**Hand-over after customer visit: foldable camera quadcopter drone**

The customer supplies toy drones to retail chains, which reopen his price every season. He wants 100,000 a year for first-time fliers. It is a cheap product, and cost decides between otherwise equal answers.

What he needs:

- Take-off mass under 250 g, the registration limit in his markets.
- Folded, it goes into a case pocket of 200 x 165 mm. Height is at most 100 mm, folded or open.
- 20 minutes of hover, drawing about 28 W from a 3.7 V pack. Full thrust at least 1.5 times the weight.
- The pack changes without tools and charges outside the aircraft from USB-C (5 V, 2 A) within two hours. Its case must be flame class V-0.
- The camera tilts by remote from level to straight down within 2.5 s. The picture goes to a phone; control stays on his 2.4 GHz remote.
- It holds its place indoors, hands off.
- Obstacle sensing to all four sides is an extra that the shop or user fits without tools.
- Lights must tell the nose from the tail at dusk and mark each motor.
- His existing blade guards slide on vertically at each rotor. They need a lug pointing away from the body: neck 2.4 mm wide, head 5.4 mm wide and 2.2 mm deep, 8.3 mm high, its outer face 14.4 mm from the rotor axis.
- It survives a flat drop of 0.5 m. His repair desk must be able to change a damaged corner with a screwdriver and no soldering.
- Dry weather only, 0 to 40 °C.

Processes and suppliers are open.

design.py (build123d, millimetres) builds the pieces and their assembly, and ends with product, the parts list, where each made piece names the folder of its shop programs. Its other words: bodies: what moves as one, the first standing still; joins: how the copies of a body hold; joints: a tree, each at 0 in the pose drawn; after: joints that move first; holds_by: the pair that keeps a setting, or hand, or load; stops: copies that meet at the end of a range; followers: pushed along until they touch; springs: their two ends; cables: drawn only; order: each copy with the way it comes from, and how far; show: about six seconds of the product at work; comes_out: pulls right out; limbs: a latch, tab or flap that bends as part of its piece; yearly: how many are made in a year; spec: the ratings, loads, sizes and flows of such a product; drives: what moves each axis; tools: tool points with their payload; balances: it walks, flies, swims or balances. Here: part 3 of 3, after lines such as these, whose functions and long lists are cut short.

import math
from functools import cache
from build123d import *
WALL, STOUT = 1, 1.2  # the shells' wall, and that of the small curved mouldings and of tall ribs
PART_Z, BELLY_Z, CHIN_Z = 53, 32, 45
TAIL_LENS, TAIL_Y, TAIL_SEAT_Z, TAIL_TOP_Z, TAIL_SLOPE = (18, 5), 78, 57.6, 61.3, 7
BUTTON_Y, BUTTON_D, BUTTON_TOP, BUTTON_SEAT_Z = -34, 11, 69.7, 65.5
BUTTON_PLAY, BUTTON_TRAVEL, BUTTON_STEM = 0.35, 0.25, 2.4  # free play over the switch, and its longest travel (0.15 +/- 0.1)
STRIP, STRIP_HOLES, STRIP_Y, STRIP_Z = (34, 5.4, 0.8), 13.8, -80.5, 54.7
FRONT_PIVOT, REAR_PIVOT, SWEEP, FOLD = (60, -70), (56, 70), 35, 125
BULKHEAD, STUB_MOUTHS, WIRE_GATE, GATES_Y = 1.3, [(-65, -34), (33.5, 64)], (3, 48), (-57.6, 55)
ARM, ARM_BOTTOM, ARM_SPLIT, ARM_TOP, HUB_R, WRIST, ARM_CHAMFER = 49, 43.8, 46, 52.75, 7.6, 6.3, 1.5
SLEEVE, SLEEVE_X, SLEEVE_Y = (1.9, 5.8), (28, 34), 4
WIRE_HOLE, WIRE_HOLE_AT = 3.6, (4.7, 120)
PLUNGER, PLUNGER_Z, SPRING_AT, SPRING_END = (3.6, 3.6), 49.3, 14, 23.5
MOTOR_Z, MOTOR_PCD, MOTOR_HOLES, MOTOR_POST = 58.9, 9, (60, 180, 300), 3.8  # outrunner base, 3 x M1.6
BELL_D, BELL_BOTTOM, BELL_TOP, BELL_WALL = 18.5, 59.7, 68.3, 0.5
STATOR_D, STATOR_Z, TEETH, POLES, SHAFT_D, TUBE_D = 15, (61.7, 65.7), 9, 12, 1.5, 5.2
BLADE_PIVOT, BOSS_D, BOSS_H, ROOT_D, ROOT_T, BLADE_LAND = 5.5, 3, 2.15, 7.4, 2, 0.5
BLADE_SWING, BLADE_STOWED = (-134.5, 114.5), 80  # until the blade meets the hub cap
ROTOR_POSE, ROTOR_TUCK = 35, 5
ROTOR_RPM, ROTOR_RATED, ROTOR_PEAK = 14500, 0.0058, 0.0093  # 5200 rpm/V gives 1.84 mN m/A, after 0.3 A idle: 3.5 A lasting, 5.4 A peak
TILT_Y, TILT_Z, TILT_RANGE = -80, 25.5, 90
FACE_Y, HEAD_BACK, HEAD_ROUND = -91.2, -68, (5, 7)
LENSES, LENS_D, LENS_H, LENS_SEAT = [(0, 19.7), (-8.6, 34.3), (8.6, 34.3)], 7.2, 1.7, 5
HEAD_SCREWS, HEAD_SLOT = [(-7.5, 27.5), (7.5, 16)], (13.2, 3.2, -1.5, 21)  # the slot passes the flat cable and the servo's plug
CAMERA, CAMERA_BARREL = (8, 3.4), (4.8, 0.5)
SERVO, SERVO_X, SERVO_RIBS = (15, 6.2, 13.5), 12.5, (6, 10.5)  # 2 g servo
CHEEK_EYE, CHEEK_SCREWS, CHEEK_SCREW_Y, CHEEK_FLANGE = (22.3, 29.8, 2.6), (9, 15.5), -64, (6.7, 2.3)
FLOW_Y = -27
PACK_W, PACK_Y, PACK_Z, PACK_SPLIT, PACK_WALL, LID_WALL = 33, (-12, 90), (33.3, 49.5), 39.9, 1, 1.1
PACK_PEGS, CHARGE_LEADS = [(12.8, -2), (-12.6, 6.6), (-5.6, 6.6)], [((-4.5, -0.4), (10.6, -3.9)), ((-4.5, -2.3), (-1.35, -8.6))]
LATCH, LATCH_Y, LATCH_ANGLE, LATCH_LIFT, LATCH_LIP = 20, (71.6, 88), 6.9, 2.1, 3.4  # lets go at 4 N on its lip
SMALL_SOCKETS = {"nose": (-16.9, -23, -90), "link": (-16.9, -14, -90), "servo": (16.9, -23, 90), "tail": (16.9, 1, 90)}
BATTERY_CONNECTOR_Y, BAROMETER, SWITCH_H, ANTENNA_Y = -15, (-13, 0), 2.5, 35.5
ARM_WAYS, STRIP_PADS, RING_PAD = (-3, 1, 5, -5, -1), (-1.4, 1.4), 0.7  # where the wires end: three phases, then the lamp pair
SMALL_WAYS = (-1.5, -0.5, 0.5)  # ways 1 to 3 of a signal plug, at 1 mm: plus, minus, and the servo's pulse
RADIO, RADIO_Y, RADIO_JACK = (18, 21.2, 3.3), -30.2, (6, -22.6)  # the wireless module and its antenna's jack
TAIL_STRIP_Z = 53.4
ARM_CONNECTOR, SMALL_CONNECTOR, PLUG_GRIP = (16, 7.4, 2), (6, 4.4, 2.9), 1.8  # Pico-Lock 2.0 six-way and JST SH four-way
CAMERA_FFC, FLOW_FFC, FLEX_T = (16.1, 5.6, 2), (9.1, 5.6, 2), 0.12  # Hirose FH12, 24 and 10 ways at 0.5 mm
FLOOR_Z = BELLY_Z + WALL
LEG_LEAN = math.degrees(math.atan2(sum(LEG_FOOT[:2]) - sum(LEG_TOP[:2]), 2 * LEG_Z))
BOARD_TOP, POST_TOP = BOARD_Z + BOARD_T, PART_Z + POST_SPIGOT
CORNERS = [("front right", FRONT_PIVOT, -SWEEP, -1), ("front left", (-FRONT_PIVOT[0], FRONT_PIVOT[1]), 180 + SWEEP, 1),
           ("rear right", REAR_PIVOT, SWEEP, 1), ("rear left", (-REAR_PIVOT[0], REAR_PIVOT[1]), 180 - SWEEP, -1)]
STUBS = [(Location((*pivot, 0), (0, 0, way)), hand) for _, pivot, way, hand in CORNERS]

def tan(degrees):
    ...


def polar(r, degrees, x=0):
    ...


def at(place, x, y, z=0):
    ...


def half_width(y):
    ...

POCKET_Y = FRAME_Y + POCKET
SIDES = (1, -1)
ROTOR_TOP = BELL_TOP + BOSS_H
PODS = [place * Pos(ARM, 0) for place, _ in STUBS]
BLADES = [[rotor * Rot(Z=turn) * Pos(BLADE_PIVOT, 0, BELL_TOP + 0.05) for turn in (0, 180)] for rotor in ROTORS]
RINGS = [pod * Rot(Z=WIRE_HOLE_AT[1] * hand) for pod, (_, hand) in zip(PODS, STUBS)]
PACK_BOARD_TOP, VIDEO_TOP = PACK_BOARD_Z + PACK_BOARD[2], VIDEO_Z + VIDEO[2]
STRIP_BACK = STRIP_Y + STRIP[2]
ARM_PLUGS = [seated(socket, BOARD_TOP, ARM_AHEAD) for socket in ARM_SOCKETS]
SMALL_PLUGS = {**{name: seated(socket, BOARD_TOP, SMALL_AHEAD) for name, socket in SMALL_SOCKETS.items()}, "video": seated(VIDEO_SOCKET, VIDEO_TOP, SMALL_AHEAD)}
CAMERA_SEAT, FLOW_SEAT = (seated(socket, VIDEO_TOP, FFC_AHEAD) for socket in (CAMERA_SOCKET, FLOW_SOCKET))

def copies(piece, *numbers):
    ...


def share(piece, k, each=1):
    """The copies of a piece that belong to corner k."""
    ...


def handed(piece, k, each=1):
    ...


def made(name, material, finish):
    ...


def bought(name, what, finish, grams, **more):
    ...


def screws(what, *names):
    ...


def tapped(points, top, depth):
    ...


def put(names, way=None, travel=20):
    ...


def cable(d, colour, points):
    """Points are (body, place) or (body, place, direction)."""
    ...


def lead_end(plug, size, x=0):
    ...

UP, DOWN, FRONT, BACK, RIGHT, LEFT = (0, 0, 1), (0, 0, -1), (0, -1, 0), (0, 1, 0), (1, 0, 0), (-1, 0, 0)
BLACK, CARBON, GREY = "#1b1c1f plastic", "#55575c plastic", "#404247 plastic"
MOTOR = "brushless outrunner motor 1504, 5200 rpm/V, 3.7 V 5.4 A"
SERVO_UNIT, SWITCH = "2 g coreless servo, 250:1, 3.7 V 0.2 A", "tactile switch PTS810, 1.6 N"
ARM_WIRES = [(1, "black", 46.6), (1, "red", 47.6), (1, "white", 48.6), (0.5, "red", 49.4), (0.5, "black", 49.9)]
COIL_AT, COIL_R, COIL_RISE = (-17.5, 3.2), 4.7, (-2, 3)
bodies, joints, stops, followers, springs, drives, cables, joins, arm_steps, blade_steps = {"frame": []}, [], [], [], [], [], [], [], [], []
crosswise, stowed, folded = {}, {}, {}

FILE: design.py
for k, ((corner, pivot, way, hand), (place, _)) in enumerate(zip(CORNERS, STUBS)):
    arm, rotor, fold, detent = (f"{corner} {what}" for what in ("arm", "rotor", "fold", "plunger"))
    (shell,), (cover,), blades = handed("Arm", k), handed("Arm cover", k), handed("Blade", k, 2)
    (leg_k,), (plunger_k,), (spring_k,), (stator_k,), (bell_k,) = (share(piece, k) for piece in ("Leg", "Plunger", "Detent spring", "Motor stator", "Motor bell"))
    cover_screws, (sleeve_k,) = share("Cover screw", k) + share("Leg screw", k), share("Wire sleeve", k)
    joins.append([sleeve_k, cover, "glue"])
    fixed = [*share("Motor base", k), stator_k, *share("Motor winding", k), *share("Motor bearing", k, 2)]
    turning = [bell_k, *share("Motor magnets", k)]
    outward, along_arm = [*polar(1, way), 0], (way - ROTOR_POSE + 90) % 180 - 90
    bodies[arm] = [shell, cover, leg_k, spring_k, *share("Ring board", k), *share("Light ring", k), *fixed, *share("Motor screw", k, 3), *cover_screws, sleeve_k]
    bodies[rotor], bodies[detent] = [*turning, *share("Hub cap", k), *share("Blade screw", k, 2)], [plunger_k]
    joints += [{"name": fold, "type": "hinge", "on": "frame", "moves": arm, "at": [*pivot, ARM_SPLIT], "axis": [0, 0, -hand], "range": [0, FOLD], "holds_by": [plunger_k, "Lower shell-1"], "after": {rotor: -hand * along_arm}},
               {"name": detent, "type": "slide", "on": arm, "moves": detent, "at": list(at(place, SPRING_AT, 0, PLUNGER_Z)), "axis": outward, "range": [0, 1]},
               {"name": rotor, "type": "hinge", "on": arm, "moves": rotor, "at": list(at(PODS[k], 0, 0, BELL_TOP)), "axis": [0, 0, -hand]}]
    stops += [{"joint": fold, "at": end, "between": [shell, "Lower shell-1"]} for end in (0, FOLD)]
    followers.append({"joint": detent, "between": [plunger_k, "Lower shell-1"], "toward": -1})
    springs.append({"copy": spring_k, "from": [detent, list(at(place, SPRING_AT, 0, PLUNGER_Z))], "to": [arm, list(at(place, SPRING_END, 0, PLUNGER_Z))]})
    drives.append({"joint": rotor, "by": [stator_k, bell_k], "rated": ROTOR_RATED, "peak": ROTOR_PEAK, "speed": 6 * ROTOR_RPM})
    for n, (blade, root) in enumerate(zip(blades, BLADES[k]), 1):
        name = f"{corner} blade {n}"
        bodies[name] = [blade]
        joints.append({"name": name, "type": "hinge", "on": rotor, "moves": name, "at": list(root.position), "axis": [0, 0, -hand], "range": list(BLADE_SWING), "holds_by": "load"})
        stops += [{"joint": name, "at": end, "between": [blade, *share("Hub cap", k)]} for end in BLADE_SWING]
        stowed[name] = (-1) ** n * hand * BLADE_STOWED
    crosswise[rotor], folded[fold] = (-hand * (way + 90 - ROTOR_POSE) - ROTOR_TUCK) % 360, FOLD

    side, ahead = math.copysign(1, pivot[0]), math.copysign(1, pivot[1])
    for n, (d, colour, z) in enumerate(ARM_WIRES):
        here = lambda x, y, z=z: at(place, x, y * hand, z)
        inward = [-v for v in outward]
        if n < 3:
            drop = at(RINGS[k], WIRE_HOLE_AT[0] - 0.4, (1 - n) * 1.05 * -hand)[:2]
            start = [(arm, (*drop, STATOR_Z[0] - 1), DOWN), (arm, (*drop, z + 4.2), DOWN)]
        else:
            y = RING_PAD if n == 3 else -RING_PAD
            start = [(arm, at(RINGS[k], 7.1, y, 56.7), tuple(Vector(at(RINGS[k], -1, 0)) - RINGS[k].position)), (arm, at(RINGS[k], 5.5, y, 55), DOWN), (arm, at(RINGS[k], 5.5, y, z + 3), DOWN)]
        end = lead_end(ARM_PLUGS[k], ARM_CONNECTOR, ARM_WAYS[n])
        rank = (side * end[0] - 5.4) / 10
        bay = [("frame", (side * 26, -59, z + 3.4)), ("frame", (end[0] + side * 4.5, end[1] - 6.5 + 2 * rank, 54.4))] if ahead < 0 else [("frame", (side * 21.5, 53, z + 4)), ("frame", (end[0] + side * 2.5, 46.5, 54.8))]
        gate_y = GATES_Y[ahead > 0]
        bay.insert(0, ("frame", (side * (half_width(gate_y) - BULKHEAD / 2), gate_y, z + 2.5)))
        coil = [("frame", here(*tuple(Vector(COIL_AT) + polar(COIL_R, 90 + 60 * step))[:2], z + COIL_RISE[0] + (COIL_RISE[1] - COIL_RISE[0]) * step / 6)) for step in range(7)]
        cables.append(cable(d, colour, [*start, (arm, here(40, 3.7), inward), *((arm, here(x, SLEEVE_Y), inward) for x in SLEEVE_X[::-1]), (arm, here(22, 4.3), inward), (arm, here(7, 4.5), inward),
                                        ("frame", here(0, 4.5), inward), ("frame", here(-7, 4.4)), ("frame", here(-12, 6.2, z - 1.2)), *coil, ("frame", here(-26, 6.4, z + COIL_RISE[1])), *bay, ("frame", end, (0, -ahead, 0))]))

    arm_steps += [{"group": f"{corner} detent", "steps": [put(plunger_k), put(spring_k, outward, 5)]},
                  {"group": f"{corner} cover", "steps": [put(cover), put(sleeve_k, UP), put(leg_k, (*polar(-tan(LEG_LEAN), way), 1), 50)]},
                  {"group": arm, "steps": [put(shell), put(share("Ring board", k), UP), put(share("Light ring", k), UP), put(fixed + turning, UP), put(share("Motor screw", k, 3), DOWN),
                                           put(f"@{corner} detent", DOWN), put(f"@{corner} cover", DOWN), put(cover_screws, DOWN)]},
                  put(f"@{arm}", UP, 70)]
    blade_steps += [put(blades, UP), put(share("Hub cap", k), UP), put(share("Blade screw", k, 2), UP)]

# Supply and signals. The cell gives 3.7 V, 7.5 A in hover and 22.8 A at most, through the pack board's fuse and protection (which trips at 37 A or more) and the blade contacts to the flight board's planes.
#   3.7 V: four three-phase bridges (2.7 A each in hover, capped at 5.4 A by their controllers) -> arm plugs, ways 2, 4 and 6 -> phase wires -> motors. They sense the undriven winding: no encoder and no brake.
#   3.7 V, switched by the power button's latch: ring lamps (arm plugs, ways 1 and 3, 40 mA each), nose strip with blue lamps and tail strip with red ones (40 mA each), servo (0.2 A), video board (0.4 A).
#   3.3 V, 0.3 A, from the flight board's buck-boost converter, which holds it while the cell sags: processor, inertial sensor, barometer, receiver, motor controllers and the turret (its plug).
#   3.3 V from the video board's own buck-boost converter, and 2.8 V and 1.5 V from that: 5 GHz wireless module, nose camera and flow camera (flat cables).
#   5 V, 2 A from the pack's USB-C socket, with the pack out: charge board -> two leads -> pack board -> cell, full in about 100 minutes.
#   The power button drops the latch: the motor controllers lose their supply, their level shifters let go of the high sides' gates, and the bridges shut off.
#   Every signal plug has plus on way 1 and minus on way 2, the servo's too.
link_end, video_end = (lead_end(SMALL_PLUGS[name], SMALL_CONNECTOR) for name in ("link", "video"))
on_frame = lambda *points: [("frame", *p) if isinstance(p[0], tuple) else ("frame", p) for p in points]
for pad, way, colour, shift in zip(STRIP_PADS, SMALL_WAYS, ("red", "black"), (-0.5, 0.5)):
    nose_end, tail_end = (lead_end(SMALL_PLUGS[name], SMALL_CONNECTOR, way) for name in ("nose", "tail"))
    cables.append(cable(0.6, colour, on_frame((nose_end, LEFT), (-25.5 + shift, -29, 57.5), (-24.5 + shift, -54, 58.4), (-10 + shift, -67 + shift, 57.6), ((pad, -76, STRIP_Z), FRONT), ((pad, STRIP_BACK, STRIP_Z), FRONT))))
    cables.append(cable(0.6, colour, on_frame((tail_end, RIGHT), (24.6 - shift, 5, 56.8), (22.4 - shift, 20, 57.8), (17 - shift, 42, 58), (6, 58, 55 + shift), ((pad, 72, 51.4), BACK), ((pad, 76, 51.4), BACK), ((pad, TAIL_Y, TAIL_STRIP_Z), UP))))
for (start, end), colour in zip(CHARGE_LEADS, ("red", "black")):
    crown = ((start[0] + end[0]) / 2, (start[1] + end[1]) / 2, PACK_BOARD_TOP + math.dist(start, end) / 2)
    cables.append(cable(0.9, colour, [("battery", (*start, PACK_BOARD_TOP), UP), ("battery", crown), ("battery", (*end, PACK_BOARD_TOP), DOWN)]))
slot_x, slot_z = HEAD_SLOT[2:]
for way, colour, shift in zip(SMALL_WAYS, ("red", "brown", "orange"), (-0.6, 0, 0.6)):  # the servo's plus, minus and pulse
    x, servo_end = 2.4 + shift, lead_end(SMALL_PLUGS["servo"], SMALL_CONNECTOR, way)
    cables.append(cable(0.55, colour, [("camera", (x, TILT_Y + SERVO[1] / 2, 23.4), BACK), ("camera", (x, HEAD_BACK - 1, slot_z), BACK),
                                       *on_frame((x, -63, 28), (x, -65.5, 37), ((x, CHEEK_SCREW_Y, CHIN_Z), UP), (4 + shift, -59, 50.6), (11 + shift, -45, 50.5), (16.5, -33 - shift, 50.5), (24.5, -30.5 - shift, 52.5),
                                                 (25.6 + shift, -26, 55.4), (servo_end, LEFT))]))
cables += [
    # four wires between flight and video boards, as one lead
    cable(1.3, "grey", on_frame((link_end, LEFT), (-26, -16.5, 51.5), (-24.5, -23.5, 45), (video_end, RIGHT))),
    cable(FLEX_T, "#b8741a", [("camera", (slot_x, POCKET_Y + STOUT + CAMERA[1], 18), BACK), ("camera", (slot_x, HEAD_BACK - 1, slot_z), BACK),
                           *on_frame((slot_x, -63, 27), (slot_x / 2, -66, 37), ((0, CHEEK_SCREW_Y, CHIN_Z), UP), ((0, -61, 48.2), BACK), ((0, -58, 45.4), DOWN),
                                     *((at(CAMERA_SEAT, 0, -CAMERA_FFC[1] / 2 - ahead, 0.85), BACK) for ahead in (4, 0)))]),
    cable(FLEX_T, "#b8741a", on_frame(((CAMERA[0] / 2, FLOW_Y, FLOOR_Z + 3), RIGHT), ((17, FLOW_Y, 37), RIGHT), ((20.4, FLOW_Y, 40), UP), (at(FLOW_SEAT, 0, -FLOW_FFC[1] / 2, 0.85), LEFT))),
    cable(0.8, "grey", on_frame(((0, ANTENNA_Y, BOARD_TOP + 0.4), BACK), (0, 48, 56), ((-2, 67, 56.5), BACK))),  # control antenna, a quarter wave; its end is free
    cable(0.8, "black", on_frame(((*RADIO_JACK, VIDEO_TOP + RADIO[2] + 0.4), LEFT), (-5, -21.5, 46), (-14, -17.5, 45), (-21.5, -12, 42), ((-22, 14, 41), BACK))),  # video antenna; its end is free
]

bodies["camera"] = ["Camera front-1", "Camera rear-1", "Camera frame-1", *copies("Camera lens", 1, 2, 3), "Nose camera-1", "Servo case-1", *copies("Head screw", 1, 2)]
bodies["battery"] = ["Battery tub-1", "Battery lid-1", "Cell-1", "Pack board-1", "Charge board-1", "Pack socket-1"]
bodies["button"], bodies["key"] = ["Power button-1"], ["Switch key-1"]
FLIGHT_PARTS = [*copies("Arm socket", 1, 2, 3, 4), *copies("Signal socket", 1, 2, 3, 4), "Turret socket-1"]
VIDEO_PARTS = ["Signal socket-5", "Camera socket-1", "Flow socket-1"]
TURRET_PARTS = [*copies("Emitter", 1, 2, 3, 4), "Receiver-1"]
mouth = lambda plug: tuple(Vector(at(plug, 0, -1)) - plug.position)
SPIN = 720

product = {
    "name": "A14 Pro Max folding camera quadcopter",
    "yearly": 100000,
    "balances": True,
    "pieces": {
        **made("Lower shell", "ABS", BLACK), **made("Upper shell", "ABS", CARBON), **made("Top panel", "ABS", "#34363a plastic"), **made("Power button", "ABS", "#6f7277 plastic"),
        **made("Tail lens", "PC", "#eef0f0 plastic"), **made("Nose fascia", "ABS", BLACK), **made("Light bar", "PC", "#12a8ff plastic"), **made("Tunnel roof", "ABS", BLACK),
        **made("Arm CW", "ABS", BLACK), **made("Arm CCW", "ABS", BLACK), **made("Arm cover CW", "ABS", BLACK), **made("Arm cover CCW", "ABS", BLACK), **made("Leg", "ABS", BLACK),
        **made("Plunger", "acetal (POM)", "white plastic"), **made("Detent spring", "stainless steel 304", "stainless steel"), **made("Light ring", "PC", "#a9ecf0 plastic"),
        **made("Blade CW", "PA6", "#2a2c30 plastic"), **made("Blade CCW", "PA6", "#2a2c30 plastic"), **made("Hub cap", "ABS", BLACK),
        **made("Cheek right", "ABS", BLACK), **made("Cheek left", "ABS", BLACK), **made("Camera front", "ABS", BLACK), **made("Camera rear", "ABS", BLACK),
        **made("Camera frame", "ABS", "#d4d6da paint"), **made("Camera lens", "acrylic", "#4f6f6c plastic"),
        **made("Turret base", "ABS", GREY), **made("Turret cap", "ABS", GREY), **made("Turret bezel", "ABS", "#e07428 plastic"), **made("Turret window", "PC", "#2c2d31 plastic"),
        **made("Battery tub", "ABS V0", BLACK), **made("Battery lid", "ABS V0", BLACK),
        **made("Flight board", "FR4", "green"), **made("Video board", "FR4", "green"), **made("Pack board", "FR4", "green"), **made("Charge board", "FR4", "green"),
        **made("Turret board", "FR4", "black"), **made("Lamp strip", "FR4", "white"), **made("Tail strip", "FR4", "white"), **made("Ring board", "FR4", "white"),
        **bought("Motor base", MOTOR, "black paint", 0.8, threads=tapped([polar(MOTOR_PCD / 2, angle) for angle in MOTOR_HOLES], MOTOR_Z, 1.6)),
        **bought("Motor stator", MOTOR, "steel", 2.2), **bought("Motor winding", MOTOR, "copper", 1.4), **bought("Motor bearing", MOTOR, "steel", 0.1), **bought("Motor magnets", MOTOR, "nickel", 1.4),
        **bought("Motor bell", MOTOR, "aluminium", 2, threads=tapped([(side * BLADE_PIVOT, 0) for side in SIDES], ROTOR_TOP, -BOSS_H - 1.2)),
        **bought("Servo case", SERVO_UNIT, "#2d4f9e plastic", 1.9), **bought("Servo output", SERVO_UNIT, "white plastic", 0.1),
        **bought("Nose camera", "camera module 8 x 8, 720p JPEG, 2.8 V, with flexible printed cable 6 x 0.12", "black plastic", 0.5), **bought("Flow camera", "optical flow camera module 8 x 8, 2.8 V, with flat cable", "black plastic", 0.4),
        **bought("Cell", "lithium polymer pouch cell 133062, 3.7 V 3000 mAh, 8 C", "aluminium", 49),
        **bought("Pack socket", "blade socket, 2 poles, 25 A", "black plastic", 0.6), **bought("Battery connector", "blade header, 2 poles, 25 A", "black plastic", 2),
        **bought("Arm socket", "Pico-Lock 2.0 socket, 6 ways, 6.5 A", "black plastic", 0.3), **bought("Arm plug", "Pico-Lock 2.0 plug, 6 ways, 6.5 A", "black plastic", 0.2),
        **bought("Signal socket", "JST SH socket, 4 ways, 1 A", "white plastic", 0.1), **bought("Signal plug", "JST SH plug, 4 ways, 1 A", "white plastic", 0.05),
        **bought("Camera socket", "flat cable socket, 24 ways at 0.5 mm", "white plastic", 0.25), **bought("Flow socket", "flat cable socket, 10 ways at 0.5 mm", "white plastic", 0.15),
        **bought("Turret socket", "pin socket, 4 ways at 2 mm, 1 A", "black plastic", 0.2), **bought("Turret plug", "board stacker, 4 pins at 2 mm, 1 A", "black plastic", 0.5),
        **bought("Power switch", SWITCH, "steel", 0.06), **bought("Switch key", SWITCH, "black plastic", 0.01),
        **bought("Wire sleeve", "heat-shrink sleeve 4 mm, 6 long", "black rubber", 0.03),
        **bought("Barometer foam", "open-cell foam cap 6 x 6 x 4, self-adhesive", "black foam", 0.01, material="foam"),
        **bought("Emitter", "infrared LED 3 mm, 940 nm, 0.02 W", "#15151c plastic", 0.1), **bought("Receiver", "infrared receiver 38 kHz, 3 mm round head, leads at 1.27 mm, 3.3 V, 0.002 W, on a spacer", "#101014 plastic", 0.3),
        **screws("TAPPING 2x6", "Pivot screw"), **screws("TAPPING 1.7x10", "Long screw"), **screws("TAPPING 1.7x8", "Leg screw"), **screws("TAPPING 1.7x6", "Cheek screw"), **screws("TAPPING 1.4x4", "Strip screw", "Head screw"), **screws("TAPPING 1.4x6", "Turret screw"),
        **screws("TAPPING 1.7x5", "Shell screw", "Panel screw", "Fascia screw", "Roof screw", "Board screw", "Cover screw"),
        **screws("ISO7045 M1.6x6", "Motor screw"), **screws("ISO7045 M1.6x4", "Blade screw"),
    },
    "bodies": bodies,
    "joins": [
        *joins,
        *[[name, "Flight board-1", "solder"] for name in (*FLIGHT_PARTS, "Battery connector-1", "Power switch-1")], ["Barometer foam-1", "Flight board-1", "glue"],
        *[[name, "Video board-1", "solder"] for name in VIDEO_PARTS], *[[name, "Turret board-1", "solder"] for name in (*TURRET_PARTS, "Turret plug-1")],
        *[[f"Arm plug-{n}", f"Arm socket-{n}", "press"] for n in range(1, 5)], *[[f"Signal plug-{n}", f"Signal socket-{n}", "press"] for n in range(1, 6)], ["Turret plug-1", "Turret socket-1", "press"],
        ["Tail lens-1", "Upper shell-1", "glue"], ["Light bar-1", "Nose fascia-1", "glue"], ["Flow camera-1", "Lower shell-1", "glue"],
        *[[name, "Camera front-1", "glue"] for name in ("Nose camera-1", "Camera frame-1", *copies("Camera lens", 1, 2, 3))],
        ["Servo output-1", "Cheek right-1", "press"],
        ["Turret base-1", "Top panel-1", "snap"], ["Turret bezel-1", "Turret base-1", "glue"], ["Turret window-1", "Turret bezel-1", "glue"],
        ["Battery lid-1", "Battery tub-1", "glue"], ["Cell-1", "Pack board-1", "solder"], ["Pack socket-1", "Pack board-1", "solder"],
        *[[name, "Battery tub-1", "glue"] for name in ("Cell-1", "Pack board-1", "Charge board-1")],
    ],

    "joints": [
        *joints,
        {"name": "camera tilt", "type": "hinge", "on": "frame", "moves": "camera", "at": [0, TILT_Y, TILT_Z], "axis": list(RIGHT), "range": [0, TILT_RANGE]},
        {"name": "battery", "type": "slide", "on": "frame", "moves": "battery", "at": [0, 40, PACK_SPLIT], "axis": list(BACK), "range": [0, PACK_Y[1] - PACK_Y[0]], "comes_out": True, "after": {"latch": LATCH_ANGLE}, "holds_by": ["Battery tub-1", "Lower shell-1"]},
        {"name": "switch", "type": "slide", "on": "frame", "moves": "key", "at": [0, BUTTON_Y, BOARD_TOP + SWITCH_H], "axis": list(DOWN), "range": [0, BUTTON_TRAVEL], "holds_by": ["Switch key-1", "Power switch-1"]},
        {"name": "button", "type": "slide", "on": "key", "moves": "button", "at": [0, BUTTON_Y, BUTTON_SEAT_Z], "axis": list(DOWN), "range": [-BUTTON_PLAY, 0]},  # its free play
    ],
    "limbs": [{"name": "latch", "of": "Battery tub-1", "box": [[-LATCH / 2 - 0.4, LATCH_Y[0], PACK_Z[0] - LATCH_LIP - 0.4], [LATCH / 2 + 0.4, LATCH_Y[1] + 0.4, PACK_Z[0] + PACK_WALL + 0.1]],
               "at": [0, LATCH_Y[0], PACK_Z[0] + PACK_WALL / 2], "axis": list(RIGHT), "range": [0, LATCH_ANGLE]}],
    "stops": [*stops, {"joint": "battery", "at": 0, "between": ["Battery tub-1", "Lower shell-1"]},
              {"joint": "button", "at": -BUTTON_PLAY, "between": ["Power button-1", "Top panel-1"]}, {"joint": "button", "at": 0, "between": ["Power button-1", "Switch key-1"]},
              {"joint": "switch", "at": BUTTON_TRAVEL, "between": ["Switch key-1", "Power switch-1"]}],
    "followers": followers,
    "springs": springs,
    "drives": [*drives, {"joint": "camera tilt", "by": ["Servo output-1", "Servo case-1"], "rated": 0.008, "peak": 0.02, "speed": 45}],
    "tools": [{"on": "Nose camera-1", "at": [LENSES[0][0], POCKET_Y, LENSES[0][1]], "payload_kg": 0}],
    "cables": cables,
    "order": [
        put("Lower shell-1"),
        {"group": "nose", "steps": [put("Nose fascia-1"), put("Light bar-1", BACK, 30), put("Lamp strip-1", BACK), put(copies("Strip screw", 1, 2), BACK)]},
        put("@nose", UP, 30), put(copies("Fascia screw", 1, 2), UP),
        put("Flow camera-1", UP, 30),
        {"group": "video", "steps": [put("Video board-1"), put(VIDEO_PARTS, UP, 5), put("Signal plug-5", mouth(SMALL_PLUGS["video"]), 6)]},
        put("@video", UP), put(copies("Board screw", 1, 2), UP),
        {"group": "camera", "steps": [put("Camera front-1"), put(copies("Camera lens", 1, 2, 3), FRONT), put("Camera frame-1", FRONT), put("Nose camera-1", BACK), put(["Servo case-1", "Servo output-1"], BACK),
                                      put("Camera rear-1", BACK), put(copies("Head screw", 1, 2), BACK), put("Cheek right-1", RIGHT), put("Cheek left-1", LEFT)]},
        put("@camera", DOWN, 30), put(copies("Cheek screw", 1, 2, 3, 4), DOWN, 40),  # its flat cable is plugged in and locked now, while the video board lies open
        put("Tunnel roof-1", UP), put(copies("Roof screw", 1, 2), UP), put("Tail strip-1", UP), put(copies("Strip screw", 3, 4), UP),
        {"group": "flight", "steps": [put("Flight board-1"), put(FLIGHT_PARTS, UP, 5), put(["Power switch-1", "Switch key-1"], UP, 5), put("Battery connector-1", DOWN, 5), put("Barometer foam-1", UP, 5)]},
        put("@flight", UP, 30), put([*copies("Board screw", 3, 4), *copies("Long screw", 1, 2)], UP),
        *arm_steps,
        *[put(f"Arm plug-{n}", mouth(plug), 7) for n, plug in enumerate(ARM_PLUGS, 1)],
        *[put(f"Signal plug-{n}", mouth(SMALL_PLUGS[name]), 4) for n, name in enumerate(SMALL_SOCKETS, 1)],
        {"group": "lid", "steps": [put("Upper shell-1"), put("Tail lens-1", DOWN), put("Top panel-1", UP), put(copies("Panel screw", 1, 2, 3, 4), DOWN), put("Power button-1", DOWN)]},
        put("@lid", UP, 30), put(copies("Pivot screw", 1, 2, 3, 4), UP), put(copies("Shell screw", 1, 2, 3, 4), DOWN),
        *blade_steps,
        {"group": "sensor", "steps": [put("Turret board-1"), put(TURRET_PARTS, UP, 5), put("Turret plug-1", DOWN, 5)]},
        {"group": "turret", "steps": [put("Turret base-1"), put("@sensor", UP, 35), put("Turret cap-1", UP), put(copies("Turret screw", 1, 2), DOWN), put("Turret bezel-1", FRONT), put("Turret window-1", FRONT)]},
        put("@turret", UP),
        {"group": "pack board", "steps": [put("Pack board-1"), put("Pack socket-1", UP, 5)]},
        {"group": "battery", "steps": [put("Battery tub-1"), put("@pack board", UP), put("Charge board-1", UP), put("Cell-1", UP), put("Battery lid-1", UP)]},
        put("@battery", BACK, 105),
    ],
    "show": [
        {"move": {"switch": BUTTON_TRAVEL}, "seconds": 0.3}, {"move": {"switch": 0}, "light": True, "seconds": 0.3},
        {"move": {**{name: SPIN for name in crosswise}, "camera tilt": TILT_RANGE}, "seconds": 2, "steady": True},
        {"move": {**{name: 2 * SPIN + turn for name, turn in crosswise.items()}, "camera tilt": 0}, "seconds": 2, "steady": True},
        {"move": stowed, "seconds": 1}, {"move": folded, "seconds": 1.5}, {"move": dict.fromkeys(folded, 0), "seconds": 1.5}, {"move": dict.fromkeys(stowed, 0), "seconds": 1},
    ],
    "spec": {"grams": 208, "size": [None, None, 100], "volts": 3.7, "watts": 28, "run_hours": 0.33},
}
